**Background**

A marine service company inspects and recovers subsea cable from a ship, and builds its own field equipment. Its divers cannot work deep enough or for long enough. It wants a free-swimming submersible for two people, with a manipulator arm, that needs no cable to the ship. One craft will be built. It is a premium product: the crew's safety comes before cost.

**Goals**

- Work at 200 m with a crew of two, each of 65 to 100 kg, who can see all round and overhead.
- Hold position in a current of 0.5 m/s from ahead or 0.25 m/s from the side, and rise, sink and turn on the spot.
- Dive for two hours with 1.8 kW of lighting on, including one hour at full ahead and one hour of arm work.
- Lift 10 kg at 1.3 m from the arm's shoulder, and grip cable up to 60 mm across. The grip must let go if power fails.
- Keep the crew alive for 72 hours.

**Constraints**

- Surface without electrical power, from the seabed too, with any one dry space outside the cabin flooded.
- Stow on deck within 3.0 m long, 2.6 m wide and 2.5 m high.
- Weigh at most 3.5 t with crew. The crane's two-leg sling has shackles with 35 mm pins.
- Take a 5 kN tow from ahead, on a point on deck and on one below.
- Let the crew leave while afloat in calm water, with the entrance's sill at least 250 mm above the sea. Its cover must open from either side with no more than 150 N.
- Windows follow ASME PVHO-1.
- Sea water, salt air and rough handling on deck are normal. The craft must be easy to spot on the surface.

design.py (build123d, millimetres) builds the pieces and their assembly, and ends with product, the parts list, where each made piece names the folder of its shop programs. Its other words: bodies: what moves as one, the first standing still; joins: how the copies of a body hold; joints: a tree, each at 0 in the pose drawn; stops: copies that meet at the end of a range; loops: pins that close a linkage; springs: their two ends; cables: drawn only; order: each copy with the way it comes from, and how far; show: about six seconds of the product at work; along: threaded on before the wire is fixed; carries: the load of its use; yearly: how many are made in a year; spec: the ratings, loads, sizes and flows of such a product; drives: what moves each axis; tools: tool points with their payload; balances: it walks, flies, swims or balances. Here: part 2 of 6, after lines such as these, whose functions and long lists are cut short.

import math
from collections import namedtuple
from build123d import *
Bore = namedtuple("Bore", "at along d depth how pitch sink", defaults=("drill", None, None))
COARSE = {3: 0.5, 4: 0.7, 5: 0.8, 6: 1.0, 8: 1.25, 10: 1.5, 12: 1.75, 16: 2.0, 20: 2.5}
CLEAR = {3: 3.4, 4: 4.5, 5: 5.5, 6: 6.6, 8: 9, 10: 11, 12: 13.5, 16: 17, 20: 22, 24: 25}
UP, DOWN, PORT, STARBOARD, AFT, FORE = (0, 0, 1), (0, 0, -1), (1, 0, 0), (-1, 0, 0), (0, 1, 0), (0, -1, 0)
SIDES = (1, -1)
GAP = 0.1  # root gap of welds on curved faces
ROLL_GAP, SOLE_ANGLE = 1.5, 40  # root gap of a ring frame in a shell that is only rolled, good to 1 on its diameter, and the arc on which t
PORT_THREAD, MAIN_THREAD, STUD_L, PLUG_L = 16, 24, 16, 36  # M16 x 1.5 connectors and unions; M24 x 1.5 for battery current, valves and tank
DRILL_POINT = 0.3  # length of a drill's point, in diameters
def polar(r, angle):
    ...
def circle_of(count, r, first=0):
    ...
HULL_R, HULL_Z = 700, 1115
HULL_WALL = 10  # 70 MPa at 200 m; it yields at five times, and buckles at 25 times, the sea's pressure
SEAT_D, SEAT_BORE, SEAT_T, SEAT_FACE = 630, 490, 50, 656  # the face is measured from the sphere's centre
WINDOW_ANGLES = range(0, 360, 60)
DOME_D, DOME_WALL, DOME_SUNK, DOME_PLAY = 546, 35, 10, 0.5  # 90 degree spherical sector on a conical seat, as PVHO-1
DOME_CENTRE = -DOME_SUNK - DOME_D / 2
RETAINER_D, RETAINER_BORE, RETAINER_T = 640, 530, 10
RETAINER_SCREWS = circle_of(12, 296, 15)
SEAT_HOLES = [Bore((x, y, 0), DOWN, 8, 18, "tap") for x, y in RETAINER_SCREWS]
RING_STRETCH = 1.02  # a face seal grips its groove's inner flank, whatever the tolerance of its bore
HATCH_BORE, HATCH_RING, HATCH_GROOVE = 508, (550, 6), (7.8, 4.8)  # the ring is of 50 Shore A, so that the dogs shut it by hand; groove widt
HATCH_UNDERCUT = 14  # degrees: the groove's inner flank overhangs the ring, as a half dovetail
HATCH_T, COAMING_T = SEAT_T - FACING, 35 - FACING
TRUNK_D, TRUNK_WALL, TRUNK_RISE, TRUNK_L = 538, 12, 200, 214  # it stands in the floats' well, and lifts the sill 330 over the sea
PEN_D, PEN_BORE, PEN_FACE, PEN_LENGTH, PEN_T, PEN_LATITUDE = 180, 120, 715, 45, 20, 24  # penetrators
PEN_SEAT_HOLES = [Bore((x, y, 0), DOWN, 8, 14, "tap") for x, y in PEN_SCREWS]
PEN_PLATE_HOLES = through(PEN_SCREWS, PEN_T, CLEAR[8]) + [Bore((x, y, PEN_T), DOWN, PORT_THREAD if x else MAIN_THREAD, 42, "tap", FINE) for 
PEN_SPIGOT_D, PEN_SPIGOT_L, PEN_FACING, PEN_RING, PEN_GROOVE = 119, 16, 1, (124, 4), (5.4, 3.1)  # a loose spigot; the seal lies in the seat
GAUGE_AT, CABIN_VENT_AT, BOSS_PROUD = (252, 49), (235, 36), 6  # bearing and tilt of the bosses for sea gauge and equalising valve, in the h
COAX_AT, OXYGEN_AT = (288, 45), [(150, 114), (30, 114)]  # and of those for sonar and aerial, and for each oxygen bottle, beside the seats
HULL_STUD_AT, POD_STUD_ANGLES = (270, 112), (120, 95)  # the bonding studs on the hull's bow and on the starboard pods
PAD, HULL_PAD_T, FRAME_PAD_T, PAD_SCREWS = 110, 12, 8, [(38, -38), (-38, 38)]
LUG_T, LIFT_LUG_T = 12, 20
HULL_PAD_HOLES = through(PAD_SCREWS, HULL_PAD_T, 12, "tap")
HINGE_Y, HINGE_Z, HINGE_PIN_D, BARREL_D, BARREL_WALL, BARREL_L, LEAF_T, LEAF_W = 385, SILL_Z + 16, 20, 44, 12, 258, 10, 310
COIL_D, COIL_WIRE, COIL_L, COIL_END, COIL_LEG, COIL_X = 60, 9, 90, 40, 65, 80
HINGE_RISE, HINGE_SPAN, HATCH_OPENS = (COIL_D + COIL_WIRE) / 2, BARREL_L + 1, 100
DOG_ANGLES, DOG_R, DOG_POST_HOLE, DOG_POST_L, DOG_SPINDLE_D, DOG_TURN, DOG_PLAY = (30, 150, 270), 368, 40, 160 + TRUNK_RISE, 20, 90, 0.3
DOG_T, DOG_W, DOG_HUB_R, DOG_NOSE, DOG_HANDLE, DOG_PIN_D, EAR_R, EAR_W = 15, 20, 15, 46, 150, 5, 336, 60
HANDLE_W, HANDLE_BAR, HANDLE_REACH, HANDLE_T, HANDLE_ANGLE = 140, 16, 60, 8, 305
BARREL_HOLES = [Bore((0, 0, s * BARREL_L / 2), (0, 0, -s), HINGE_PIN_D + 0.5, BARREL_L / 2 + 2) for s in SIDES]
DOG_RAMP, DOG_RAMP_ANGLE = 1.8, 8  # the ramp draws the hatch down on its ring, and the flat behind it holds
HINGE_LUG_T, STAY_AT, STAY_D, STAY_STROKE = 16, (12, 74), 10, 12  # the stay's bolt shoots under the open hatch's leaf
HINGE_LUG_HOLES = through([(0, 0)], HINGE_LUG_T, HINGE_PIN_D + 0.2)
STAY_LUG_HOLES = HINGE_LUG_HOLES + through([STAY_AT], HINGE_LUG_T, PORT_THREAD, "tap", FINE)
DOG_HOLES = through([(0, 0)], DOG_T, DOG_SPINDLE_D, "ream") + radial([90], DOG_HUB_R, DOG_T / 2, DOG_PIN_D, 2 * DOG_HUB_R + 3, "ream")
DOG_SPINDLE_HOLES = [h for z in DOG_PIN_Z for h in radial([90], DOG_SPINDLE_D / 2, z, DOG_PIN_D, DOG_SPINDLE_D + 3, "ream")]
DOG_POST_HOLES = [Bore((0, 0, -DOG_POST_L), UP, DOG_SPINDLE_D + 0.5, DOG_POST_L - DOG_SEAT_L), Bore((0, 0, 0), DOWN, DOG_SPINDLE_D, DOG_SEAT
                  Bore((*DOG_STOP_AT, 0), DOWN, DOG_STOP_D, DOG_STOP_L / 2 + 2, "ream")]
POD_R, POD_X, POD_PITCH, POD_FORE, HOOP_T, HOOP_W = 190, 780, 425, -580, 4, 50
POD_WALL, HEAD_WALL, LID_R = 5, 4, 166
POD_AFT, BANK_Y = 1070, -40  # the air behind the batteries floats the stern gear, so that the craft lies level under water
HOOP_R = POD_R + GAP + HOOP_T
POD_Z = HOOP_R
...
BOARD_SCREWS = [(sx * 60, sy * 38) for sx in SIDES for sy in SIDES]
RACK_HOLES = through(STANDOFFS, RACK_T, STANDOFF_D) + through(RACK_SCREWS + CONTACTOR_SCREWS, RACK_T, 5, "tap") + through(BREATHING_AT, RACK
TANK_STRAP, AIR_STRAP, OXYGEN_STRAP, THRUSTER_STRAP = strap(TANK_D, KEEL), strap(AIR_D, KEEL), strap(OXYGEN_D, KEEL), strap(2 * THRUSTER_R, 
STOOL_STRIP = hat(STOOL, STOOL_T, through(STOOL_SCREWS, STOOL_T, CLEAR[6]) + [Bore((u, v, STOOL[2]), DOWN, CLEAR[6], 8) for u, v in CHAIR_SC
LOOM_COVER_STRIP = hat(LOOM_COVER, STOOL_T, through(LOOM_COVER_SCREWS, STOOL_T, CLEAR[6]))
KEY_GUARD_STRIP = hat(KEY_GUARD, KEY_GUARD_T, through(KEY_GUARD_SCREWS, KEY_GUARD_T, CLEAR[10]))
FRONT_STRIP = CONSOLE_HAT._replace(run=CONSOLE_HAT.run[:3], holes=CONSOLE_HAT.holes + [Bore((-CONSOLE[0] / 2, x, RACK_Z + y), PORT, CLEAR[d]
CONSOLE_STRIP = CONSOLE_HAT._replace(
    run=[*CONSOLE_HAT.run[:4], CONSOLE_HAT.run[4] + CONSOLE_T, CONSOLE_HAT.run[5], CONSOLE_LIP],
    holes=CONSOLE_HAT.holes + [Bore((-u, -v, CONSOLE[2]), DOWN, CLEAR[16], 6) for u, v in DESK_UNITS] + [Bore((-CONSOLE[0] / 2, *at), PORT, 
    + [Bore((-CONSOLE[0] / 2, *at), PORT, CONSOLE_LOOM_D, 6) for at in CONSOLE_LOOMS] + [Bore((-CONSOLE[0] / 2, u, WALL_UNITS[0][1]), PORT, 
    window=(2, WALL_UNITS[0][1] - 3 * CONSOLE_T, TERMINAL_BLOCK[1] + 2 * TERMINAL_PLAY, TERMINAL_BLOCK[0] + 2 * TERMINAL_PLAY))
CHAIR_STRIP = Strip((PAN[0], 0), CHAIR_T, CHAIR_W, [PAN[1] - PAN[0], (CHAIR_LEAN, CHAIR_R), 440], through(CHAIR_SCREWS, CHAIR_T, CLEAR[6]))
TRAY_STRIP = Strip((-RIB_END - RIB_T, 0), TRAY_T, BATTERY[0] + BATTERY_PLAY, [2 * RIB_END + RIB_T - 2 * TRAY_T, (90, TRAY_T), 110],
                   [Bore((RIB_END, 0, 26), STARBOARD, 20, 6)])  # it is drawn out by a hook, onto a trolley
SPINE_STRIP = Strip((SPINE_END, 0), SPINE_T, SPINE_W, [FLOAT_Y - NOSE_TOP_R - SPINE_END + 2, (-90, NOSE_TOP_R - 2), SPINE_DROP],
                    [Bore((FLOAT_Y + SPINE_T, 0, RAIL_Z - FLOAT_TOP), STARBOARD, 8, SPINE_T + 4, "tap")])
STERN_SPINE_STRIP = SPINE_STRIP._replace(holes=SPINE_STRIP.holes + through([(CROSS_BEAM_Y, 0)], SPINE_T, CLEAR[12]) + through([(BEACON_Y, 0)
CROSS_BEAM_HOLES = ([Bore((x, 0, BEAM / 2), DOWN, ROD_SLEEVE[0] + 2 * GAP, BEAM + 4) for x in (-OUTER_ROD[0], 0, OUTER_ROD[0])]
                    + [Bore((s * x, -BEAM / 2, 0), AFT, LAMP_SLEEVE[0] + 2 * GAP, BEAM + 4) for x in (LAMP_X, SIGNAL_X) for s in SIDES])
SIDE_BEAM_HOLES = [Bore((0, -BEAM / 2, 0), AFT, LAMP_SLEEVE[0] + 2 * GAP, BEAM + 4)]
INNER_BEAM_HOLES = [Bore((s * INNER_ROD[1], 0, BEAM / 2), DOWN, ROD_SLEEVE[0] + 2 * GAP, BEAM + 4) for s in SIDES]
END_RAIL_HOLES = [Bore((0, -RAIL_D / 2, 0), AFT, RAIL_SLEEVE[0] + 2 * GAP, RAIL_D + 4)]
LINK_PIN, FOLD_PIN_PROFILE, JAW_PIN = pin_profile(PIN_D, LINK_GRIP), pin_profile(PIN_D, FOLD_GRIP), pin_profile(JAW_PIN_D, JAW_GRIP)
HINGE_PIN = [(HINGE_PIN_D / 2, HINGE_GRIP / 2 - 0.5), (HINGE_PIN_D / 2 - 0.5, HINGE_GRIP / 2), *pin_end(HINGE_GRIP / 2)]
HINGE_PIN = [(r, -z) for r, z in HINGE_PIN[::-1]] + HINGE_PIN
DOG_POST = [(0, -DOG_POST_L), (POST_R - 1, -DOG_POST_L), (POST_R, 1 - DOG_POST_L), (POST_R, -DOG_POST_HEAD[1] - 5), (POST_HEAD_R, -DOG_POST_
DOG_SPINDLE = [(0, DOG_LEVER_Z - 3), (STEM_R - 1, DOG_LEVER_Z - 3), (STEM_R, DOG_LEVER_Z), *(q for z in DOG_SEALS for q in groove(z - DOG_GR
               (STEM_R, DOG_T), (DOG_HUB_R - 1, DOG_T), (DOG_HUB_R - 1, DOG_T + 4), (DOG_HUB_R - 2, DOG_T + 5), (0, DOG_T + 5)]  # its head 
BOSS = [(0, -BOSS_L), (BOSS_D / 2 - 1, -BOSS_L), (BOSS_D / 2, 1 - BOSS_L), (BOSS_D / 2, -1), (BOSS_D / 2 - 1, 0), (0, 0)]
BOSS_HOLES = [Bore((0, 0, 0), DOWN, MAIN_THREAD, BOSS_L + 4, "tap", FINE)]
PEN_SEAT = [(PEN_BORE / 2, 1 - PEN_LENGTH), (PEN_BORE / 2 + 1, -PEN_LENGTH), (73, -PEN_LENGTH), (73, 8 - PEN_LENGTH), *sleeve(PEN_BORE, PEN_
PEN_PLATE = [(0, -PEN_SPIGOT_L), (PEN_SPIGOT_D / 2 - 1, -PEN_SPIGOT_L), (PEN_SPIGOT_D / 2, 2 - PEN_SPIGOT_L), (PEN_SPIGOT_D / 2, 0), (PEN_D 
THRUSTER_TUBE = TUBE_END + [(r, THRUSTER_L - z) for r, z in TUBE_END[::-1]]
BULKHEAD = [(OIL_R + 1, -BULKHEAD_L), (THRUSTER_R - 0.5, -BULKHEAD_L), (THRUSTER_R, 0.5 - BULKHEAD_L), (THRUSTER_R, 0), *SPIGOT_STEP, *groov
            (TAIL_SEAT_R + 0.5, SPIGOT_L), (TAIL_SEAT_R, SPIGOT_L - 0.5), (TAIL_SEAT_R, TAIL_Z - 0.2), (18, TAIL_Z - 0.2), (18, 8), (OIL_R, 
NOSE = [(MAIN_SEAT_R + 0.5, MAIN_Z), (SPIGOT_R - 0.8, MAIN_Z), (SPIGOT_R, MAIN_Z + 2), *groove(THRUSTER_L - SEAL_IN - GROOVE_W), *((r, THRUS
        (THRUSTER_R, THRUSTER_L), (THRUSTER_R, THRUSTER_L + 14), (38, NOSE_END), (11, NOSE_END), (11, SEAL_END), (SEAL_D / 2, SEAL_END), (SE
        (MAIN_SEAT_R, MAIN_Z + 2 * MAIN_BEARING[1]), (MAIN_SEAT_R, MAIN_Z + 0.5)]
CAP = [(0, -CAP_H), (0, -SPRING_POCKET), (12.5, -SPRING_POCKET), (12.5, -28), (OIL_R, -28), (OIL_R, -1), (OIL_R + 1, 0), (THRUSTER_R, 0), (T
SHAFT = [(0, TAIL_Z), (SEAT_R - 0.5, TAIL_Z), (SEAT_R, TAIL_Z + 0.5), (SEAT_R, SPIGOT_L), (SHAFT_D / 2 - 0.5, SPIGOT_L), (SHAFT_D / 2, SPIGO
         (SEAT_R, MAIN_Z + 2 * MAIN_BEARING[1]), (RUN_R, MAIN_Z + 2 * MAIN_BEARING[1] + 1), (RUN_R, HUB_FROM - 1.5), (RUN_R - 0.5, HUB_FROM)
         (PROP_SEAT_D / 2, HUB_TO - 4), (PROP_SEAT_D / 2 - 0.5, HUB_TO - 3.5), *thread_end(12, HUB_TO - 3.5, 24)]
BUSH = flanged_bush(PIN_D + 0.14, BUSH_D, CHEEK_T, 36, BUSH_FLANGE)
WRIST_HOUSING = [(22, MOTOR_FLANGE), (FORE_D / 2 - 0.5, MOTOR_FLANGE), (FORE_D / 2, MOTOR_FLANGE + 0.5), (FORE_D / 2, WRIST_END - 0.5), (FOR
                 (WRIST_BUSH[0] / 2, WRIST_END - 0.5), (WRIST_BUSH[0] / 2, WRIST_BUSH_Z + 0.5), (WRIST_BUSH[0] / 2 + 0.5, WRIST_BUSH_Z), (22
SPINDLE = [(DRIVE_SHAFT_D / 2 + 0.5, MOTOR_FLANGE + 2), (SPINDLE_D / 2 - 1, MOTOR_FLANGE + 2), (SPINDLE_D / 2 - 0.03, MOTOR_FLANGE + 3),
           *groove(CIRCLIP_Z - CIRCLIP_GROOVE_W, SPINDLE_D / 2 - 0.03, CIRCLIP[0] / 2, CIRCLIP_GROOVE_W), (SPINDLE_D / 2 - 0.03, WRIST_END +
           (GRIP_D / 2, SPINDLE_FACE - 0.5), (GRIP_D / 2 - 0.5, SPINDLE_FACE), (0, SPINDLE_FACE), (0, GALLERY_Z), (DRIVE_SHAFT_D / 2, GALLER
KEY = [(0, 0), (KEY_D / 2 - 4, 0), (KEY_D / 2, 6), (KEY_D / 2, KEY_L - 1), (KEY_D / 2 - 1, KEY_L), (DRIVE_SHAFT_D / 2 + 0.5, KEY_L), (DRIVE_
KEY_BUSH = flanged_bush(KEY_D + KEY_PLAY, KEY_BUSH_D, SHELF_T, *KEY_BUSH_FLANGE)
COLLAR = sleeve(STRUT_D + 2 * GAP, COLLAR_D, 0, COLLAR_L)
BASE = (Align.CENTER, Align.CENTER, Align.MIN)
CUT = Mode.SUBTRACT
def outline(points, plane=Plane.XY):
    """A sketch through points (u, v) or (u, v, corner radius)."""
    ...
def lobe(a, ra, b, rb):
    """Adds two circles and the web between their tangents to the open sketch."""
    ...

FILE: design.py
def eyes(places, d):
    """Cuts round holes from the open sketch."""
    with Locations(*places):
        Circle(d / 2, mode=CUT)


def rod(d, z0, z1, at=(0, 0), plane=Plane.XY, mode=Mode.ADD):
    """A round boss or hole on a plane, from z0 to z1."""
    with Locations(plane.location * Pos(*at, z0)):
        Cylinder(d / 2, z1 - z0, align=BASE, mode=mode)


def block(x, y, z0, z1, at=(0, 0), r=0, mode=Mode.ADD):
    """A rectangular boss or pocket from z0 to z1, with upright corners of radius r."""
    corners = [(at[0] + sx * x / 2, at[1] + sy * y / 2, r)[:3 if r else 2] for sx, sy in ((-1, -1), (1, -1), (1, 1), (-1, 1))]
    extrude(outline(corners, Plane.XY.offset(z0)), z1 - z0, mode=mode)


def hexagon(flats, z0, z1, mode=Mode.ADD):
    extrude(outline(circle_of(6, flats / math.sqrt(3)), Plane.XY.offset(z0)), z1 - z0, mode=mode)


def turn(profile, mode=Mode.ADD):
    revolve(outline(profile, Plane.XZ), Axis.Z, mode=mode)


def pilot(hole):
    """Diameter and full depth of the drill that makes a hole."""
    pitch = hole.pitch or COARSE.get(hole.d)
    return {"tap": lambda: (round(hole.d - pitch, 1), hole.depth + 2 * pitch), "ream": lambda: (hole.d - 0.3, hole.depth)}.get(hole.how, lambda: (hole.d, hole.depth))()


def drill(holes):
    for hole in holes:
        (d, depth), r = pilot(hole), hole.d / 2
        mouth = [(hole.sink / 2, 0), (r, hole.sink / 2 - r)] if hole.sink else [(r, 0)]
        core = [(d / 2, hole.depth), (d / 2, depth)] if hole.how == "tap" else []
        tip = (0, depth + DRILL_POINT * d * (hole.how != "flat"))
        with BuildPart() as tool:
            turn([(0, 0), *mouth, (r, hole.depth), *core, tip])
        add(Plane(hole.at, z_dir=hole.along) * tool.part, mode=CUT)


def tube(d, wall, z0, z1, plane=Plane.XY):
    rod(d, z0, z1, plane=plane)
    rod(d - 2 * wall, z0, z1, plane=plane, mode=CUT)


def turned(profile, holes=()):
    with BuildPart() as p:
        turn(profile)
        drill(holes)
    return p.part


def box_tube(size, wall, z0, z1, plane, holes=()):
    with BuildPart() as p:
        with BuildSketch(plane.offset(z0)):
            RectangleRounded(size, size, wall + 1)
            RectangleRounded(size - 2 * wall, size - 2 * wall, 1, mode=CUT)
        extrude(amount=z1 - z0)
        drill(holes)
    return p.part


def walk(strip):
    """For each flat and bend of a strip: the step, and a function that gives the point at a fraction along it and a height over the underside."""
    here, heading = Vector(strip.start), 0
    for step in strip.run:
        if isinstance(step, tuple):
            arm = step[1] + strip.t if step[0] > 0 else -step[1]
            point = lambda f, h, c=here + Vector(polar(arm, heading + 90)), a=heading, arm=arm, by=step[0]: c + Vector(polar(h - arm, a + 90 + f * by))
            heading += step[0]
        else:
            point = lambda f, h, c=here, a=heading, length=step: c + Vector(polar(f * length, a)) + Vector(polar(h, a + 90))
        here = point(1, 0)
        yield step, point


def bent(strip):
    steps = list(walk(strip))
    with BuildPart() as p:
        with BuildSketch(Plane.XZ):
            with BuildLine():
                for (step, point), h in ((s, h) for s in steps for h in (0, strip.t)):
                    if isinstance(step, tuple):
                        ThreePointArc(point(0, h), point(0.5, h), point(1, h))
                    else:
                        Line(point(0, h), point(1, h))
                Line(steps[0][1](0, 0), steps[0][1](0, strip.t))
                Line(steps[-1][1](1, 0), steps[-1][1](1, strip.t))
            make_face()
        extrude(amount=strip.width / 2, both=True)
        if strip.window:
            k, middle, length, width = strip.window
            flat, point = steps[k]
            corners = [point((middle + s * length / 2) / flat, h) for s, h in ((-1, 0), (1, 0), (1, strip.t), (-1, strip.t))]
            extrude(outline([(q.X, q.Y) for q in corners], Plane.XZ), width / 2, both=True, mode=CUT)
        drill(strip.holes)
    return p.part


def bowl(r, wall, openings=(), holes=()):
    """A spun hemisphere under z = 0; openings are (direction, diameter)."""
    with BuildPart() as p:
        with BuildSketch(Plane.YZ):
            Circle(r)
            Circle(r - wall, mode=CUT)
            Rectangle(r, r, align=(Align.MAX, Align.MAX), mode=Mode.INTERSECT)
        revolve(axis=Axis.Z)
        for way, d in openings:
            rod(d, r / 2, r + 1, plane=Plane((0, 0, 0), z_dir=way), mode=CUT)
        drill(holes)
    return p.part


def ring_plate(d, bore, t, screws=(), screw_d=0, holes=()):
    with BuildPart() as p:
        with BuildSketch():
            Circle(d / 2)
            Circle(bore / 2, mode=CUT)
            if screws:
                eyes(screws, screw_d)
        extrude(amount=t)
        drill(holes)
    return p.part


def seated(ring):
    """Bore and cord of a face seal, as it is stretched into its groove."""
    return round(ring[0] * RING_STRETCH), ring[1]


def face_groove(ring, size, z, undercut=0):
    """The sea presses from outside, so the ring is stretched onto the groove's inner flank."""
    r, (w, depth) = seated(ring)[0] / 2 + GAP, size
    lip = depth / 2 * math.tan(math.radians(undercut))
    turn([(r + lip, z), (r - lip, z - depth), (r + w, z - depth), (r + w, z)], CUT)


def plain_tube(d, wall, z0, z1):
    with BuildPart() as p:
        tube(d, wall, z0, z1)
    return p.part


def hull_lug(points, t, eye=None, holes=()):
    """A plate in a plane through the sphere's centre, cut to the shell."""
    with BuildPart() as p:
        with BuildSketch():
            add(outline(points))
            Circle(HULL_R + GAP, mode=CUT)
            if eye:
                eyes([eye], 42)
        extrude(amount=t)
        drill(holes)
    return p.part


def inside_radius(z):
    return math.sqrt((HULL_R - HULL_WALL - GAP) ** 2 - (HULL_Z - z) ** 2)


# ---- Pressure hull
HULL_OPENINGS = [((*polar(1, a), 0), SEAT_D) for a in WINDOW_ANGLES] + [((0, *polar(1, -PEN_LATITUDE)), PEN_D)]
HATCH_OPENING = (DOWN, TRUNK_D + 2 * GAP)  # it is ground to a line scribed from the rolled trunk
GAUGE_WAY, CABIN_VENT_WAY, COAX_WAY, HULL_STUD_WAY, *OXYGEN_WAYS = (Vector(UP).rotate(Axis.Y, tilt).rotate(Axis.Z, bearing) for bearing, tilt in (GAUGE_AT, CABIN_VENT_AT, COAX_AT, HULL_STUD_AT, *OXYGEN_AT))
LOWER_SHELL_HOLES = [Bore(v * HULL_R, -v, BOSS_HOLE, 2 * HULL_WALL) for v in OXYGEN_WAYS]
UPPER_SHELL_HOLES = [Bore(v * HULL_R, -v, BOSS_HOLE, 2 * HULL_WALL) for v in (out.rotate(Axis.Y, 180) for out in (GAUGE_WAY, CABIN_VENT_WAY, COAX_WAY))]
UPPER_SHELL_HOLES += [Bore((*polar(DOG_R, a), -math.sqrt(HULL_R ** 2 - (DOG_R - DOG_POST_HOLE / 2 - 1) ** 2)), UP, DOG_POST_HOLE, 5 * HULL_WALL) for a in DOG_ANGLES]


def make_lower_hemisphere():
    return bowl(HULL_R, HULL_WALL, HULL_OPENINGS + [(DOWN, BOSS_HOLE)], LOWER_SHELL_HOLES)  # bilge drain


def make_upper_hemisphere():
    return bowl(HULL_R, HULL_WALL, HULL_OPENINGS + [HATCH_OPENING], UPPER_SHELL_HOLES)


def dome_seat():
    """Cuts bore, cone and threads from a ring whose face is z = 0."""
    r0, r1 = SEAT_BORE / 2, DOME_D / 2 + DOME_PLAY
    turn([(0, -SEAT_T), (r0, -SEAT_T), (r0, DOME_CENTRE + r0), (r1, DOME_CENTRE + r1), (r1, 0), (0, 0)], CUT)
    drill(SEAT_HOLES)


def make_window_seat():
    with BuildPart() as p:
        rod(SEAT_D - 2 * GAP, -SEAT_T, 0)
        dome_seat()
    return p.part


def hatch_outline():
    """The ring, with an ear for each dog"""
    with BuildSketch() as sketch:
        with PolarLocations(EAR_R, len(DOG_ANGLES), DOG_ANGLES[0]):
            Rectangle(EAR_W, EAR_W)
        Circle(EAR_R, mode=Mode.INTERSECT)
        Circle(SEAT_D / 2 - GAP)
        fillet([v for v in sketch.vertices() if abs(v.Y) > 1], 6)
    return sketch.sketch


def make_hatch_ring():
    with BuildPart() as p:
        extrude(hatch_outline(), -HATCH_T)
        dome_seat()
    return p.part


def make_retainer():
    return ring_plate(RETAINER_D, RETAINER_BORE, RETAINER_T, RETAINER_SCREWS, CLEAR[8])


def make_trunk():
    return plain_tube(TRUNK_D, TRUNK_WALL, -TRUNK_L, 0)


def make_coaming():
    with BuildPart() as p:
        tube(SEAT_D - 2 * GAP, (SEAT_D - HATCH_BORE) / 2 - GAP, -COAMING_T, 0)
        face_groove(HATCH_RING, HATCH_GROOVE, 0, HATCH_UNDERCUT)
    return p.part


def make_penetrator_seat():
    with BuildPart() as p:
        turn(PEN_SEAT)
        split(bisect_by=Plane.XY, keep=Keep.BOTTOM)
        face_groove(PEN_RING, PEN_GROOVE, 0)
        drill(PEN_SEAT_HOLES)
    return p.part


def make_penetrator_plate():
    return turned(PEN_PLATE, PEN_PLATE_HOLES)


def make_strut_lug():
    return hull_lug([(420, STRUT_PAD), (520, 420), (575, 505), (575, STRUT_PAD)], LUG_T)


def make_deck_lug():
    top = DECK_PAD_Z - HULL_Z
    return hull_lug([(590, top), (640, 215), (770, top - 25), (770, top)], LUG_T)


def make_bow_lug():
    front, low = -ARM_Y - SWING_BACK - ARM_PAD_T, ARM_PAD_Z - HULL_Z - ARM_PAD[1] / 2 + 10
    return hull_lug([(580, low), (front, low), (front, low + 200), (580, low + 200)], LIFT_LUG_T)


def make_lifting_lug():
    return hull_lug([(370, 400), (540, 400), (515, 680, 50), (400, 680, 50)], LIFT_LUG_T, (457, 620))


def make_bitt_lug():
    (u0, v0), (u1, v1) = BITT_BOLTS
    return hull_lug([(u0 - 30, v0 - 75), (u0 + 48, v0, 28), (u1, v1 + 50, 28), (u1 - 80, v1 - 25)], LIFT_LUG_T, holes=BITT_LUG_HOLES)


def make_hull_pad():
    with BuildPart() as p:
        block(PAD, PAD, 0, HULL_PAD_T, r=14)
        drill(HULL_PAD_HOLES)
    return p.part


def make_frame_pad():
    with BuildPart() as p:
        with BuildSketch():
            RectangleRounded(PAD, PAD, 14)
            eyes(PAD_SCREWS, CLEAR[12])
        extrude(amount=FRAME_PAD_T)
    return p.part


def make_arm_pad():
    with BuildPart() as p:
        block(*ARM_PAD, 0, ARM_PAD_T, r=16)
        drill(ARM_PAD_HOLES)
    return p.part


# ---- Hatch gear
def make_hull_leaf():
    with BuildPart() as p:
        with BuildSketch():
            add(outline([(-LEAF_W / 2, 200), (LEAF_W / 2, 200), (LEAF_W / 2, HINGE_Y + 70, 20), (-LEAF_W / 2, HINGE_Y + 70, 20)]))
            Circle(SEAT_D / 2, mode=CUT)
        extrude(amount=LEAF_T)
    return p.part


def make_hatch_leaf():
    half, edge = BARREL_L / 2 - 2, HINGE_Y - HINGE_RISE - 2.5
    finger = HINGE_Y - math.sqrt((BARREL_D / 2 + GAP) ** 2 - (COIL_WIRE / 2) ** 2)
    with BuildPart() as p:
        with BuildSketch():
            add(outline([(-half, 200), (half, 200), (half, edge, 4), (32, edge), (32, finger), (-32, finger), (-32, edge), (-half, edge, 4)]))
            Circle(SEAT_D / 2, mode=CUT)
        extrude(amount=LEAF_T)
    return p.part


def make_hinge_barrel():
    with BuildPart() as p:
        tube(BARREL_D, BARREL_WALL, -BARREL_L / 2, BARREL_L / 2)
        drill(BARREL_HOLES)
    return p.part


def make_hinge_lug():
    with BuildPart() as p:
        extrude(outline([(-40, -HINGE_RISE), (40, -HINGE_RISE), (24, 26, 20), (-24, 26, 20)]), HINGE_LUG_T)
        drill(HINGE_LUG_HOLES)
    return p.part


def make_stay_lug():
    u, v = STAY_AT
    with BuildPart() as p:
        extrude(outline([(-40, -HINGE_RISE), (40, -HINGE_RISE), (u + 17, v + 17, 15), (u - 14, v + 17, 15)]), HINGE_LUG_T)
        drill(STAY_LUG_HOLES)
    return p.part


def make_hatch_stop():
    on_leaf = lambda along: tuple(Vector(-along, COIL_WIRE / 2 + LEAF_T).rotate(Axis.Z, -HATCH_OPENS))[:2]
    with BuildPart() as p:
        extrude(outline([(28, -HINGE_RISE), (62, -HINGE_RISE), (45, 48), on_leaf(55), on_leaf(30), (28, 15)]), LUG_T)
    return p.part


def make_hinge_pin():
    return turned(HINGE_PIN)


def make_dog_post():
    return turned(DOG_POST, DOG_POST_HOLES)


def make_dog_spindle():
    return turned(DOG_SPINDLE, DOG_SPINDLE_HOLES)


def dog_bar(x0, x1):
    """A bar from x0 to x1 with a hub at the origin."""
    with BuildSketch() as sketch:
        Circle(DOG_HUB_R)
        with Locations(((x0 + x1) / 2, 0)):
            SlotOverall(x1 - x0, DOG_W)
    return sketch.sketch


def make_dog():
    with BuildPart() as p:
        extrude(dog_bar(-DOG_HANDLE, DOG_NOSE), DOG_T)
        split(bisect_by=Plane((0, -DOG_W / 2, DOG_RAMP), z_dir=(0, *polar(1, 90 - DOG_RAMP_ANGLE))))
        drill(DOG_HOLES)
    return p.part


def make_dog_lever():
    with BuildPart() as p:
        extrude(dog_bar(0, DOG_HANDLE), DOG_T)
        drill(DOG_HOLES)
    return p.part


def bow_handle(r, side):
    """A handle welded outside (side 1) or inside (side -1) a ring of radius r."""
    with BuildPart() as p:
        with BuildSketch():
            with Locations((r, 0)):
                RectangleRounded(2 * HANDLE_REACH, HANDLE_W, 10 + HANDLE_BAR)
                RectangleRounded(2 * (HANDLE_REACH - HANDLE_BAR), HANDLE_W - 2 * HANDLE_BAR, 10, mode=CUT)
            Circle(r + side * GAP, mode=CUT if side > 0 else Mode.INTERSECT)
        extrude(amount=HANDLE_T)
    return p.part


def make_hatch_handle():
    return bow_handle(SEAT_D / 2 - GAP, 1)


def make_hatch_grip():
    return bow_handle(SEAT_BORE / 2, -1)


# ---- Pods and trim tanks
def make_pod_shell():
    with BuildPart() as p:
        tube(2 * POD_R, POD_WALL, POD_FORE, POD_AFT - FLANGE_T - NECK_L)
        drill(SHELL_HOLES)
    return p.part


def make_pod_neck():
    return plain_tube(2 * POD_R, POD_WALL, -NECK_L, 0)


def make_pod_head():
    return bowl(POD_R, HEAD_WALL)


def make_nose_guard():
    with BuildPart() as p:
        with BuildSketch(Plane.XZ):
            Circle(GUARD_R)
            Circle(GUARD_R - GUARD_T, mode=CUT)
            Polygon((0, 0), (0, -2 * GUARD_R), polar(2 * GUARD_R, GUARD_ANGLE - 90), align=None, mode=Mode.INTERSECT)
        revolve(axis=Axis.Z)
        drill(GUARD_HOLES)
    return p.part


def make_guard_bar():
    with BuildPart() as p:
        with BuildSketch(Plane.XZ), Locations((GUARD_BAR_R, 0)):
            Circle(GUARD_BAR_D / 2)
        revolve(axis=Axis.Z, revolution_arc=2 * GUARD_BAR_ANGLE)
    return p.part


def split_hoop(t, width):
    with BuildPart() as p:
        with BuildSketch(Plane.XZ), Locations((POD_R + GAP + t / 2, 0)):
            Rectangle(t, width)
        revolve(axis=Axis.Z, revolution_arc=360 - HOOP_SPLIT)
    return p.part


def make_pod_hoop():
    return split_hoop(HOOP_T, HOOP_W)


def make_pod_band():
    return split_hoop(BAND_T, BAND_W)


def hoop_lug(half, holes):
    with BuildPart() as p:
        with BuildSketch():
            add(outline([(q[0], -q[1], *q[2:]) for q in half] + half[::-1]))
            Circle(HOOP_R + GAP, mode=CUT)
        extrude(amount=POD_LUG_T)
        drill(holes)
    return p.part


def make_pod_lug():
    return hoop_lug([(150, 85), (238, 62, 12), (POD_EYE[0] + 28, 24, 20)], POD_LUG_HOLES)


def make_foot_lug():
    u, v = FOOT_BOLTS[0]
    return hoop_lug([(150, v + 40), (u + 30, v + 26, 24)], FOOT_LUG_HOLES)


def make_pod_shim():
    u, v = POD_BOLTS[0]
    half = [(u - 16, v + 18, 6), (u + 14, v + 18, 12), (POD_EYE[0] + 24, 22, 16)]
    with BuildPart() as p:
        with BuildSketch():
            add(outline([(q[0], -q[1], q[2]) for q in half] + half[::-1]))
            eyes(POD_BOLTS, CLEAR[12])
            eyes([POD_EYE], CLEAR[20])
        extrude(amount=SHIM_T)
    return p.part


def make_foot_shim():
    with BuildPart() as p:
        with BuildSketch():
            lobe(FOOT_BOLTS[0], 22, FOOT_BOLTS[1], 22)
            eyes(FOOT_BOLTS, CLEAR[20])
        extrude(amount=SHIM_T)
    return p.part


def make_pod_flange():
    with BuildPart() as p:
        tube(2 * POD_R, POD_R - FLANGE_BORE / 2, 0, FLANGE_T)
        face_groove(LID_RING, LID_GROOVE, FLANGE_T)
        drill(FLANGE_HOLES)
    return p.part


def make_lid_flange():
    return ring_plate(2 * POD_R, FLANGE_BORE, LID_T, holes=LID_HOLES)


def make_lid_head():
    return bowl(LID_R, HEAD_WALL, [(DOWN, BOSS_HOLE)])


def ring_frame(bore, down):
    """The rim of a frame in a rolled shell. It slides in on its sole, which sets the root gap round the rest; down is the sole's bearing."""
    with BuildSketch() as sketch:
        Circle(bore / 2 - GAP)
        Polygon((0, 0), *(polar(bore, down - s * SOLE_ANGLE / 2) for s in SIDES), align=None, mode=Mode.INTERSECT)
        Circle(bore / 2 - ROLL_GAP)
    return sketch.sketch


def make_pod_rib():
    """Its window passes a tray of blocks with their links fitted."""
    half = [(RUNNER_X, RUNNER_Y), (RUNNER_X, HOLD_Y), (70, HOLD_Y, 5), (70, RIB_CABLE_Y + 15, 20)]
    with BuildPart() as p:
        with BuildSketch():
            add(ring_frame(2 * (POD_R - POD_WALL), 270))
            add(outline(half + [(-q[0], *q[1:]) for q in half[::-1]]), mode=CUT)
            eyes([(s * 135, 25) for s in SIDES], 60)
            with Locations((0, RUNNER_Y - 28)):
                SlotOverall(110, 24, mode=CUT)
        extrude(amount=RIB_T)
        drill(RIB_HOLES)
    return p.part


def angle_bar(length):
    with BuildPart() as p:
        extrude(outline([(0, 0), (RUNNER, 0), (RUNNER, RUNNER_T), (RUNNER_T, RUNNER_T), (RUNNER_T, RUNNER), (0, RUNNER)]), length)
    return p.part


def make_pod_rail():
    return angle_bar(RUNNER_L)


def make_battery_rail():
    return angle_bar(2 * RIB_END)


def make_battery_keeper():
    with BuildPart() as p:
        with BuildSketch():
            lobe(KEEPER_SCREWS[0], 16, KEEPER_SCREWS[1], 16)
            eyes(KEEPER_SCREWS, CLEAR[6])
        extrude(amount=RIB_T)
        drill(KEEPER_HOLES)
    return p.part


def make_battery_riser():
    return box_tube(RISER, TRAY_T, -BUFFER[0] / 2, BUFFER[0] / 2, Plane.ZX)


def make_battery_buffer():
    with BuildPart() as p:
        block(*BUFFER, 0, BUFFER_T, r=10)
    return p.part


def make_battery_tray():
    return bent(TRAY_STRIP)


def make_boss():
    return turned(BOSS, BOSS_HOLES)


def make_tank_shell():
    with BuildPart() as p:
        tube(TANK_D, TANK_WALL, -TANK_L / 2, TANK_L / 2)
    return p.part


def make_tank_ring():
    """Notches at top and bottom pass air and water."""
    bore = TANK_D - 2 * TANK_WALL
    with BuildPart() as p:
        with BuildSketch():
            add(ring_frame(bore, 180))
            Circle(TANK_RING_BORE / 2, mode=CUT)
            eyes(circle_of(2, bore / 2), 12)
        extrude(amount=RIB_T)
    return p.part


def make_tank_head():
    return bowl(TANK_D / 2, HEAD_WALL, [(DOWN, BOSS_HOLE)])


def make_tank_strap():
    return bent(TANK_STRAP)


def make_air_strap():
    return bent(AIR_STRAP)


def make_oxygen_strap():
    return bent(OXYGEN_STRAP)


# ---- Lower frame
def on_pod(level, place):
    """A point of a port pod's lug, as (x, z); level 0 is the lower pod."""
    v = Vector(place).rotate(Axis.Z, 180 - STRUT_ANGLE * (1 - level))
    return (POD_X + v.X, POD_Z + level * POD_PITCH + v.Y)


def make_strut():
    with BuildPart() as p:
        tube(STRUT_D, TUBE_WALL + 1, 0, STRUT_L)
    return p.part


def make_strut_collar():
    return turned(COLLAR)


def make_top_cross_tube():
    with BuildPart() as p:
        tube(CROSS_D, TUBE_WALL + 2, -TOP_CROSS_L / 2, TOP_CROSS_L / 2, Plane.YZ)
        drill(TOP_CROSS_COPES)
    return p.part


def make_low_cross_tube():
    with BuildPart() as p:
        tube(CROSS_D, TUBE_WALL + 2, -LOW_CROSS_L / 2, LOW_CROSS_L / 2, Plane.YZ)
    return p.part


def make_pod_bracket():
    with BuildPart() as p:
        with BuildSketch():
            add(outline([(385, 645, 10), (505, 505, 10), (581, 552, 10), (581, 692, 10)]))
            eyes([on_pod(1, b) for b in POD_BOLTS], CLEAR[12])
            eyes([on_pod(1, POD_EYE)], CLEAR[20])
        extrude(amount=PLATE_T)
    return p.part


def make_foot_plate():
    with BuildPart() as p:
        with BuildSketch():
            add(outline([(535, 262, 8), (590, 262, 8), (600, 303), (724, 408, 8), (676, 448, 8), (586, 462, 8), (548, 430, 8)]))
            eyes([on_pod(0, b) for b in FOOT_BOLTS], CLEAR[20])
        extrude(amount=PLATE_T)
    return p.part


def make_keel_rail():
    return box_tube(KEEL, KEEL_WALL, KEEL_FROM, KEEL_TO, Plane.ZX, KEEL_HOLES)

def make_tow_eye():
    with BuildPart() as p:
        with BuildSketch():
            add(outline([(-44, 0), (-62, -150, 25), (62, -150, 25), (44, 0)]))
            add(outline([(-18, -22, 14), (-30, -124, 14), (30, -124, 14), (18, -22, 14)]), mode=CUT)
        extrude(amount=TOW_T)
    return p.part


def make_tow_gusset():
    with BuildPart() as p:
        with BuildSketch():
            add(outline([(TOW_T / 2, 0), (TOW_T / 2, -150), (TOW_T / 2 + 6, -150), (42, -25, 20), (28, 0)]))
            Circle(CROSS_D / 2 + GAP, mode=CUT)
        extrude(amount=GUSSET_T)
    return p.part


def make_bow_shelf():
    with BuildPart() as p:
        with BuildSketch():
            add(outline([(-70, -505, 8), (-70, -610, 8), (250, -610), (300, -645, 8), (510, -645, 8), (510, -505, 8)]))
            eyes([SOUNDER_AT], CLEAR[10])
        extrude(amount=SHELF_T)
        drill(BOW_SHELF_HOLES)
    return p.part


def make_stern_shelf():
    with BuildPart() as p:
        block(*STERN_SHELF, 0, SHELF_T, r=20)
        drill(STERN_SHELF_HOLES)
    return p.part


def make_probe_bracket():
    y, z = PROBE_AT[1] + FRAME_Y, PROBE_AT[2] - TOP_CROSS_Z
    with BuildPart() as p:
        with BuildSketch():
            add(outline([(0, 42), (y - 42, z + 42, 30), (y - 42, z - 48, 30), (0, -60)]))
            Circle(CROSS_D / 2 + GAP, mode=CUT)
            eyes([(y, z)], CLEAR[16])
        extrude(amount=PLATE_T)
    return p.part


def weight_outline():
    (w, head, _), slot, spine = WEIGHT, KEY_D / 2 + WEIGHT_PLAY, WEIGHT_SPINE / 2
    tail, tail_from = KEEL_X + KEEL / 2 - WEIGHT_PLAY, WEIGHT_L - WEIGHT_TAIL_L
    half = [(slot, WEIGHT_SLOT, 8), (slot, 0, 4), (w / 2, 0, 3), (w / 2, head, 10), (spine, head, 30), (spine, tail_from, 30), (tail, tail_from, 10), (tail, WEIGHT_L)]
    return outline(half + [(-q[0], *q[1:]) for q in half[::-1]])


def make_drop_weight():
    with BuildPart() as p:
        extrude(weight_outline(), WEIGHT[2])
        split(bisect_by=Plane((0, WEIGHT_L - RAMP_BEVEL, 0), z_dir=(0, *polar(1, 90 + RAMP_ANGLE))))
        drill(WEIGHT_HOLES)
    return p.part


def make_weight_ledge():
    """Drawn from the lower edge of the weight's bevel; it is tacked to its keel rail with the weight in place"""
    toe, crest, h = polar(-RAMP_TOE, RAMP_ANGLE), polar(40, RAMP_ANGLE), WEIGHT[2] + WEIGHT_PLAY
    with BuildPart() as p:
        extrude(outline([toe, (toe[0], -18, 4), (45, -18, 20), (85, h), (crest[0], h), crest]), PLATE_T)
    return p.part


def make_weight_stop():
    """Drawn from the weight's top edge, from which its face falls away; a second pair guides the tail's sides"""
    lean = math.tan(math.radians(STOP_RELIEF))
    with BuildPart() as p:
        extrude(outline([(WEIGHT_PLAY * lean, WEIGHT_PLAY), (80, WEIGHT_PLAY), (80, 32, 6), (-20, 32, 6), (-20, -12), (-12 * lean, -12)]), PLATE_T)
    return p.part


def make_key_guide():
    half = [(45, KEY_Y - 38, 20), (KEEL_X - KEEL / 2, KEEL_FROM + 5), (KEEL_X - KEEL / 2, KEEL_FROM + 50)]
    with BuildPart() as p:
        extrude(outline(half + [(-q[0], *q[1:]) for q in half[::-1]]), PLATE_T)
        drill(KEY_GUIDE_HOLES)
    return p.part


def make_key_bush():
    return turned(KEY_BUSH)


def make_release_key():
    return turned(KEY, KEY_HOLES)


def make_key_guard():
    return bent(KEY_GUARD_STRIP)


# ---- Deck
def make_cross_beam():
    half = SIDE_BEAM_X - BEAM / 2
    return box_tube(BEAM, BEAM_WALL, -half, half, Plane.YZ, CROSS_BEAM_HOLES)


def make_side_beam():
    return box_tube(BEAM, BEAM_WALL, -SIDE_BEAM_HALF, SIDE_BEAM_HALF, Plane.YZ, SIDE_BEAM_HOLES)


def make_inner_beam():
    half = CROSS_BEAM_Y - BEAM / 2
    return box_tube(BEAM, BEAM_WALL, -half, half, Plane.YZ, INNER_BEAM_HOLES)


def make_post():
    return box_tube(BEAM, BEAM_WALL, 0, POST_L, Plane.XY)


def make_beam_cap():
    with BuildPart() as p:
        block(58, 72, 0, CAP_T, r=12)
        rod(12, 0, CAP_T, mode=CUT)
    return p.part


def make_rod_sleeve():
    return plain_tube(*ROD_SLEEVE, -BEAM, 0)


def make_lamp_sleeve():
    return plain_tube(*LAMP_SLEEVE, -BEAM, 0)


def make_rail_sleeve():
    with BuildPart() as p:
        tube(*RAIL_SLEEVE, -RAIL_D, 0)
        rod(RAIL_RECESS[0], -RAIL_RECESS[1], 0, mode=CUT)
    return p.part


def rail(half, holes=()):
    """A rail along x, mitred at both ends; its long side is -y."""
    with BuildPart() as p:
        tube(RAIL_D, RAIL_WALL, -half - RAIL_D, half + RAIL_D, Plane.YZ)
        for s in SIDES:
            split(bisect_by=Plane((s * half, 0, 0), z_dir=(-s, -1, 0)))
        drill(holes)
    return p.part


def make_end_rail():
    return rail(RAIL_X, END_RAIL_HOLES)


def make_side_rail():
    return rail(RAIL_Y)


BRACE_FOOT = Vector(SIDE_BEAM_X, -SIDE_BEAM_HALF - CAP_T, BEAM_Z)
BRACE_RUN = Vector(RAIL_X, BRACE_IN - RAIL_Y, RAIL_Z) - BRACE_FOOT
BRACE_L, BRACE_MITRE = round(BRACE_RUN.length), BRACE_RUN.get_angle(Vector(FORE))
COPE_WAY = Vector(UP).rotate(Axis.Y, -BRACE_MITRE)
BRACE_COPE = [Bore(Vector(0, 0, BRACE_RUN.length) + COPE_WAY * 40, -COPE_WAY, RAIL_D, 150)]


def make_rail_brace():
    with BuildPart() as p:
        tube(BRACE_D, RAIL_WALL, -BRACE_D, BRACE_L)
        split(bisect_by=Plane.XY.rotated((0, -BRACE_MITRE, 0)))
        drill(BRACE_COPE)
    return p.part


def float_body(side, wall=0):
    """The outside of a forward float, or with wall the room in it; the port one has the duct."""
    x0, y0, z0 = FLOAT_MID
    nose, back, low, top = -FLOAT_Y + wall - y0, -FLOAT_SEAM - wall - y0, wall - z0, FLOAT_H - wall - z0
    rounds = [((0, 0), WELL_R), (INNER_ROD, SLEEVE_R), (OUTER_ROD, SLEEVE_R)] + [(DUCT_AT, DUCT_R)] * (side > 0)
    with BuildPart() as p:
        section = [(back, low), (back, top), (nose, top, NOSE_TOP_R - wall), (nose, low, NOSE_LOW_R - wall)]
        extrude(outline(section, Plane.YZ.offset(side * (FLOAT_SEAM + wall - x0))), side * FLOAT_X)
        lean = math.atan2(FLOAT_X - FLARE_X, FLARE_H)
        outer, knuckle = FLOAT_X - wall - x0, FLARE_H + wall * math.tan(lean / 2) - z0
        flank = [(-FLOAT_X, knuckle - 250), (outer - 250 * math.tan(lean), knuckle - 250), (outer, knuckle, 200 - wall), (outer, FLOAT_H), (-FLOAT_X, FLOAT_H)]
        extrude(outline([(side * x, *rest) for x, *rest in flank], Plane.XZ), FLOAT_Y, both=True, mode=Mode.INTERSECT)
        fillet([e for e in creases(p.part) if side * e.center().X > x0 / 2 and e.center().Y < back - 1], FLOAT_SIDE_R - wall)
        for (x, y), r in rounds:
            rod(2 * (r + wall), -FLOAT_H, FLOAT_H, (side * (x - x0), y - y0), mode=CUT)
        fillet(creases(p.part), FLOAT_EDGE_R - wall)
        vent = (side * (FLOOD_AT[0] - x0), FLOOD_AT[1] - y0)
        rod(VENT_DOME_D - 2 * wall, top, top + VENT_DOME_H, vent)
        fillet(p.edges().group_by(Axis.Z)[-1], FLOAT_EDGE_R - wall)
        fillet(creases(p.part), VENT_DOME_ROOT + wall)
        if side > 0:
            with Locations((DUCT_AT[0] - x0, DUCT_AT[1] - y0, top - DISH_DEPTH)):
                add(duct_dish(wall), mode=CUT)
    return p.part


def duct_dish(wall):
    """What the dip takes from a float; its floor is z = 0."""
    r, rim, (out, rise) = DUCT_R + wall, DISH_R + wall * math.tan(math.radians(DISH_SLOPE / 2)), polar(5 * DISH_DEPTH, DISH_SLOPE)
    return turned([(0, -2 * FLOAT_EDGE_R), (r, -2 * FLOAT_EDGE_R), (r, 0, FLOAT_EDGE_R - wall), (rim, 0), (rim + out, rise), (0, rise)])


def creases(part):
    """The edges at which two faces meet at an angle."""
    normals = {}
    for face in part.faces():
        for edge in face.edges():
            normals.setdefault(edge, []).append(face.normal_at(edge @ 0.5))
    return [edge for edge, pair in normals.items() if len(pair) == 2 and pair[0].dot(pair[1]) < 0.95]


def float_holes(side):
    at = lambda place, z: (side * (place[0] - FLOAT_MID[0]), place[1] - FLOAT_MID[1], z - FLOAT_MID[2])
    vents = [Bore(at(place, FLOAT_H), DOWN, VENT_BOSS_HOLE, FLOAT_WALL + 6) for place in NOSE_VENTS]
    ports = [Bore(at(place, 0), UP, FLOOD_D, FLOAT_WALL + 6) for place in FLOOD_PORTS]
    return [*ports, Bore(at(FLOOD_AT, FLOAT_H + VENT_DOME_H), DOWN, CLEAR[MAIN_THREAD], FLOAT_WALL + 6), *vents]


def float_tank(side):
    with BuildPart() as p:
        add(float_body(side))
        add(float_body(side, FLOAT_WALL), mode=CUT)
        drill(float_holes(side))
    return p.part


def make_ducted_float():
    return float_tank(1)


def make_plain_float():
    return float_tank(-1)


FAIRING_HOLES = [Bore((s * 688, 0, FAIRING[2] / 2), DOWN, 40, FAIRING[2] + 4) for s in SIDES]  # it floods freely


def fairing_body(wall=0):
    x, y, h = FAIRING
    with BuildPart() as p:
        block(x - 2 * wall, y - 2 * wall, wall - h / 2, h / 2 - wall, r=FAIRING_CORNER - wall)
        fillet(p.edges().group_by(Axis.Z)[-1], FAIRING_EDGE - wall)
        block(STEP[0] - 2 * wall, STEP[1] - 2 * wall, h / 2 - wall, h / 2 + STEP[2] - wall, r=STEP_CORNER - wall)
        fillet(p.edges().group_by(Axis.Z)[-1], STEP_EDGE - wall)
        fillet([e for e in creases(p.part) if e.center().Z > 0], FAIRING_WALL + wall)
        rod(2 * (WELL_R + wall), -h, h, mode=CUT)
        for sx, sy in ((a, b) for a in SIDES for b in SIDES):
            rod(2 * (SLEEVE_R + wall), -h, h, (sx * INNER_ROD[0], sy * INNER_ROD[1]), mode=CUT)
        fillet(creases(p.part), STEP_EDGE - wall)
    return p.part


def make_hatch_fairing():
    with BuildPart() as p:
        add(fairing_body())
        add(fairing_body(FAIRING_WALL), mode=CUT)
        drill(FAIRING_HOLES)
    return p.part


def make_rail_knee():
    with BuildPart() as p:
        with BuildSketch():
            add(outline([(SIDE_BEAM_X - 20, DECK_Z), (SIDE_BEAM_X + 20, DECK_Z), (RAIL_X + 18, RAIL_Z), (RAIL_X - 18, RAIL_Z)]))
            eyes([(RAIL_X, RAIL_Z)], RAIL_D + 2 * GAP)
        extrude(amount=CAP_T)
    return p.part


def stanchion(length):
    return plain_tube(STANCHION_D, RAIL_WALL, 0, length)


def make_long_stanchion():
    return stanchion(FLOAT_H + FAIRING[2])


def make_short_stanchion():
    return stanchion(FLOAT_H)


def make_duct_grille():
    pitch = GRILLE_BAR + GRILLE_GAP
    with BuildSketch() as slots:
        with GridLocations(pitch, 0, 2 * DUCT_R // pitch, 1):
            Rectangle(GRILLE_GAP, 2 * GRILLE_R)
        Circle(DUCT_R, mode=Mode.INTERSECT)
        Rectangle(2 * GRILLE_R, 2 * GRILLE_BAR, mode=CUT)
    with BuildPart() as p:
        rod(2 * GRILLE_R, 0, GRILLE_T)
        extrude(slots.sketch, GRILLE_T, mode=CUT)
        drill(GRILLE_HOLES)
    return p.part


def make_deck_washer():
    return ring_plate(WASHER_D, CLEAR[12], WASHER_T)


def make_bow_strap():
    return bent(SPINE_STRIP)


def make_stern_strap():
    return bent(STERN_SPINE_STRIP)


def make_bitt():
    w, h = BITT
    half = [(SPINE_W / 2 - 2, 0), (SPINE_W / 2 - 2, h - 34, 6), (w / 2 - 26, h - 34, 5), (w / 2 - 24, h - 50, 6), (w / 2, h - 50, 8), (w / 2, h, 10)]
    with BuildPart() as p:
        extrude(outline(half + [(-q[0], *q[1:]) for q in half[::-1]]), BITT_T)
    return p.part


def make_bitt_web():
    """Drawn ahead of and over the sphere's centre"""
    (u0, v0), (u1, v1), top, nose = *BITT_BOLTS, FLOAT_TOP - HULL_Z, FLOAT_Y - NOSE_TOP_R
    with BuildPart() as p:
        with BuildSketch():
            add(outline([(u0 - 5, v0 - 40, 25), (u0 + 75, v0 - 40, 60), (nose, top - 70, 30), (nose, top), (SPINE_END, top), (WELL_R, v1 + 85, 60), (u1 - 5, v1 + 42, 25), (u1 - 42, v1, 25)]))
            eyes(BITT_BOLTS, CLEAR[20])
            eyes([(780, top - 140)], 120)
        extrude(amount=BITT_WEB_T)
    return p.part


def make_bitt_knee():
    with BuildPart() as p:
        extrude(outline([(0, 0), (110, 0), (110, 8), (12, 55, 10), (0, 55)]), BITT_T)  # behind the bitt and under the line
    return p.part


def make_mount_plate():
    with BuildPart() as p:
        block(*MOUNT, 0, MOUNT_T, r=8)
        drill(MOUNT_HOLES)
    return p.part


def make_duct_bracket():
    front, back = DUCT_AT[1] + THRUSTER_R + MOUNT_T, -CROSS_BEAM_Y - BEAM / 2
    low, top = DECK_Z - BEAM + 4, LIFT_Z + THRUSTER_L / 2 + MOUNT[1] / 2
    with BuildPart() as p:
        extrude(outline([(back, low), (back, DECK_Z - 4), (front + 60, DECK_Z - 4, 8), (front + 30, top, 10), (front, top), (front, low, 20)]), LUG_T)
    return p.part


# ---- Thrusters
def make_thruster_tube():
    return turned(THRUSTER_TUBE, TUBE_HOLES)


def make_thruster_bulkhead():
    return turned(BULKHEAD, BULKHEAD_HOLES)


def make_thruster_nose():
    return turned(NOSE, NOSE_HOLES)


def make_thruster_cap():
    with BuildPart() as p:
        with BuildSketch(Plane.XZ):
            with BuildLine():
                Polyline(*CAP[:-1], (THRUSTER_R, -CAP_SKIRT))
                CenterArc((0, -CAP_SKIRT), THRUSTER_R, 0, -90)
            make_face()
        revolve(axis=Axis.Z)
        with BuildSketch(Plane.XY.offset(-CAP_GRIP)), PolarLocations(CAP_SCREW_R + 10, len(CASE_ANGLES), CASE_ANGLES[0]):
            SlotCenterToCenter(20, CAP_POCKET)
        extrude(amount=-THRUSTER_R, mode=CUT)
        drill(CAP_HOLES)
    return p.part


def make_thruster_shaft():
    return turned(SHAFT, SHAFT_HOLES)


def make_thruster_strap():
    return bent(THRUSTER_STRAP)


OIL_SPRING = dict(wire=2, outer=23, active_coils=7, free_length=70, fitted_length=SPRING_POCKET - 10)


def make_oil_spring():
    with BuildPart() as p:
        tube(OIL_SPRING["outer"], OIL_SPRING["wire"], 0, OIL_SPRING["fitted_length"])
    return p.part


def make_propeller():
    with BuildPart() as blade:
        for r, chord, t in BLADE:
            angle = min(55, math.degrees(math.atan2(PROP_PITCH, 2 * math.pi * r)))
            with BuildSketch(Plane((r, 0, (HUB_FROM + HUB_TO) / 2), x_dir=(0, *polar(1, angle)), z_dir=PORT)):
                with BuildLine():
                    for u, v, crown in ((s * chord / 2, s * BLADE_EDGE / 2, s * t / 2) for s in SIDES):
                        ThreePointArc((u, v), (0, crown), (-u, v))
                        Line((-u, v), (-u, -v))
                make_face()
        loft()
    with BuildPart() as p:
        turn([(0, HUB_FROM), (36, HUB_FROM), (24, HUB_TO, 4), (0, HUB_TO)])
        with PolarLocations(0, 3, 60):
            add(blade.part)
        rod(PROP_SEAT_D + 0.3, HUB_FROM, HUB_TO, mode=CUT)
        block(42, 5.3, HUB_FROM, PROP_PIN_Z + 3, mode=CUT)
    return p.part


# ---- Arm
def make_turret_disc():
    with BuildPart() as p:
        rod(TURRET_D, 0, CHEEK_T)
        block(HOSE_NOTCH[0], TURRET_D, 0, CHEEK_T, (0, -HOSE_NOTCH[1] - TURRET_D / 2), 3, CUT)
        drill(TURRET_HOLES)
        for place in CHEEK_SCREWS:
            rod(CHEEK_RECESS[0], 0, CHEEK_RECESS[1], place, mode=CUT)
    return p.part


def make_turret_cheek():
    with BuildPart() as p:
        extrude(outline([(-42, CHEEK_TOP), (-30, -22, 24), (CRANK[0] - 8, CRANK[1] - 26, 20), (CRANK[0] + 24, CRANK[1] - 14, 16), (42, CHEEK_TOP)]), CHEEK_T)
        drill(TURRET_CHEEK_HOLES)
    return p.part


def make_upper_side():
    with BuildPart() as p:
        with BuildSketch():
            lobe((0, 0), UPPER_R, (UPPER_L, 0), UPPER_R)
            lobe((UPPER_L, 0), 42, (UPPER_L + TAIL_L, 0), 26)
        extrude(amount=SIDE_T)
        drill(UPPER_HOLES)
    return p.part


def web(span):
    with BuildPart() as p:
        block(span[1] - span[0], 2 * SIDE_HALF, 0, WEB_T, (sum(span) / 2, 0))
    return p.part


def make_back_web():
    return web(BACK_WEB)


def make_front_web():
    return web(FRONT_WEB)


def make_middle_side():
    with BuildPart() as p:
        with BuildSketch():
            lobe((0, 0), 35, KNEE, 35)
            lobe(KNEE, 42, ELBOW, ELBOW_D / 2)
            lobe(ELBOW, 68, (ELBOW[0] + 14, ELBOW[1] - 70), 34)
            lobe(FOLD_PIN, 32, KNEE, 30)
            lobe(FOLD_PIN, 30, ELBOW, 60)
        extrude(amount=CHEEK_T)
        drill(MIDDLE_HOLES)
    return p.part


def make_middle_core():
    with BuildPart() as p:
        with BuildSketch():
            lobe((60, -20), 25, (KNEE[0], KNEE[1] + 5), 25)
            lobe((KNEE[0], KNEE[1] + 5), 30, ELBOW, 62)
        extrude(amount=2 * EYE_HALF)
        drill(CORE_HOLES)
    return p.part


def make_pivot_bush():
    return turned(BUSH)


def make_link_pin():
    return turned(LINK_PIN)


def make_fold_pin():
    return turned(FOLD_PIN_PROFILE)


def make_forearm_hub():
    with BuildPart() as p:
        extrude(outline([(-66, -76, 62), (FORE_FROM, -FORE_D / 2 - 4), (FORE_FROM, FORE_D / 2 + 4), (-66, 76, 62)]), HUB_T)
        drill(HUB_HOLES)
    return p.part


def make_forearm_root():
    half = FORE_D / 2 + 4
    with BuildPart() as p:
        extrude(outline([(-half, -half, 40), (half, -half, 40), (half, half), (-half, half)]), HUB_T)
    return p.part


def make_forearm_tube():
    with BuildPart() as p:
        tube(FORE_D, FORE_WALL, -FORE_L, 0)
        drill(FORE_HOLES)
    return p.part


def make_wrist_housing():
    return turned(WRIST_HOUSING, WRIST_HOLES)


def make_wrist_spindle():
    with BuildPart() as p:
        turn(SPINDLE)
        drill(SPINDLE_HOLES)
        block(KEYWAY_R, WRIST_KEY[0], MOTOR_FLANGE, KEYWAY_END, (KEYWAY_R / 2, 0), mode=CUT)
    return p.part


def make_palm_disc():
    return ring_plate(PALM_D, 18, PALM_T, PALM_SCREWS, CLEAR[6])


def make_palm_cheek():
    back, guide = PALM_Z + PALM_T - JAW_Z, CROSSHEAD[0] / 2 + 0.3
    half = [(20, guide, 3), (back, guide), (back, 48), (4, 70, 18), (42, 30, 12)]
    with BuildPart() as p:
        extrude(outline(half + [(q[0], -q[1], *q[2:]) for q in half[::-1]]), PALM_T)
        drill(PALM_CHEEK_HOLES)
    return p.part


def make_jaw():
    slot = (Vector(0, JAW_PIVOT) - Vector(RAM_PIN)).normalized()
    teeth = [q for u in range(130, 210, 16) for q in ((u, 0.1), (u + 5, 4), (u + 10, 0.1))]
    with BuildPart() as p:
        with BuildSketch():
            add(outline([(-17, 5), (5, 3), (14, 22, 5), (60, 22, 10), (80, 0.1), *teeth, (JAW_L, 0.1), (JAW_L, 26, 14), (122, 58, 40), (44, 106, 16), (-22, 58, 12)]))
            with Locations(Vector(RAM_PIN) - slot * 6):
                SlotCenterToCenter(16, RAM_PIN_D + 0.3, rotation=math.degrees(math.atan2(slot.Y, slot.X)), mode=CUT)
        extrude(amount=JAW_T)
        drill(JAW_HOLES)
    return p.part


def make_jaw_pin():
    return turned(JAW_PIN)


def make_crosshead():
    x, y, h = CROSSHEAD
    with BuildPart() as p:
        block(x, y, 0, h)
        block(x, JAW_T + 2 * JAW_PLAY, CROSSHEAD_BASE, h, mode=CUT)
        drill(CROSSHEAD_HOLES)
    return p.part


# ---- Cabin
def floor_panel(side, finger, holes):
    """The panel aft of the seam (side 1), or ahead of it."""
    with BuildPart() as p:
        with BuildSketch():
            Circle(FLOOR_R)
            split(bisect_by=Plane((0, FLOOR_SEAM_Y + side * FLOOR_SEAM / 2, 0), z_dir=(0, side, 0)))
            eyes([(s * finger[0], finger[1]) for s in SIDES], FINGER_D)
        extrude(amount=FLOOR_T)
        drill(holes)
    return p.part


def make_floor():
    return floor_panel(1, (305, 60), FLOOR_HOLES)


def make_bow_floor():
    return floor_panel(-1, (225, -170), BOW_FLOOR_HOLES)


def make_floor_post():
    with BuildPart() as p:
        rod(FLOOR_POST_D, -2 * FLOOR_POST_L, 0)
        split(bisect_by=Plane.XY.offset(-FLOOR_POST_L).rotated((0, -FLOOR_POST_MITRE, 0)))
        drill(FLOOR_POST_HOLES)
    return p.part


def make_cabin_shelf():
    with BuildPart() as p:
        with BuildSketch():
            Circle(inside_radius(LOCKER_Z))
            split(bisect_by=Plane.ZX.offset(LOCKER_FROM))
            with Locations(LOOM_AT):
                RectangleRounded(104, 44, 8, mode=CUT)
        extrude(amount=SHELF_T)
        drill(LOCKER_HOLES)
    return p.part


def make_microphone_hanger():
    u, v = MIKE_AT
    with BuildPart() as p:
        with BuildSketch():
            add(outline([(u - 14, v - 14, 10), (u + 14, v - 14, 10), (u + 14, HULL_R), (u - 14, HULL_R)]))
            Circle(math.sqrt((HULL_R - HULL_WALL) ** 2 - (SHELF_T / 2) ** 2), mode=Mode.INTERSECT)
        extrude(amount=SHELF_T)
        drill(HANGER_HOLES)
    return p.part


def make_seat_base():
    return bent(STOOL_STRIP)


def make_loom_cover():
    return bent(LOOM_COVER_STRIP)


def make_seat_shell():
    return bent(CHAIR_STRIP)


def cushion(length):
    with BuildPart() as p:
        block(length, CUSHION_W, 0, CUSHION_T, (length / 2, 0), r=60)
    return p.part


def make_seat_cushion():
    return cushion(SQUAB_L)


def make_back_cushion():
    return cushion(BACK_L)


def make_console():
    return bent(CONSOLE_STRIP)

def make_console_front():
    return bent(FRONT_STRIP)


def make_console_cover():
    x, _, h = CONSOLE
    with BuildPart() as p:
        with BuildSketch():
            add(outline([(-x / 2, 1, 2), (x / 2, 1, 2), (x / 2, h, 6), (-x / 2, h, 6)]))
            eyes(CONSOLE_RODS, CLEAR[6])
            with Locations((0, 45), (0, 285)), GridLocations(0, 12, 1, 3):
                SlotOverall(90, 5, mode=CUT)
        extrude(amount=CONSOLE_T)
    return p.part


def make_drive_rack():
    with BuildPart() as p:
        block(*RACK, 0, RACK_T, r=6)
        drill(RACK_HOLES)
    return p.part


def make_drive_board():
    with BuildPart() as p:
        with BuildSketch():
            Rectangle(*BOARD)
            eyes(BOARD_SCREWS, 3.2)
        extrude(amount=BOARD_T)
    return p.part
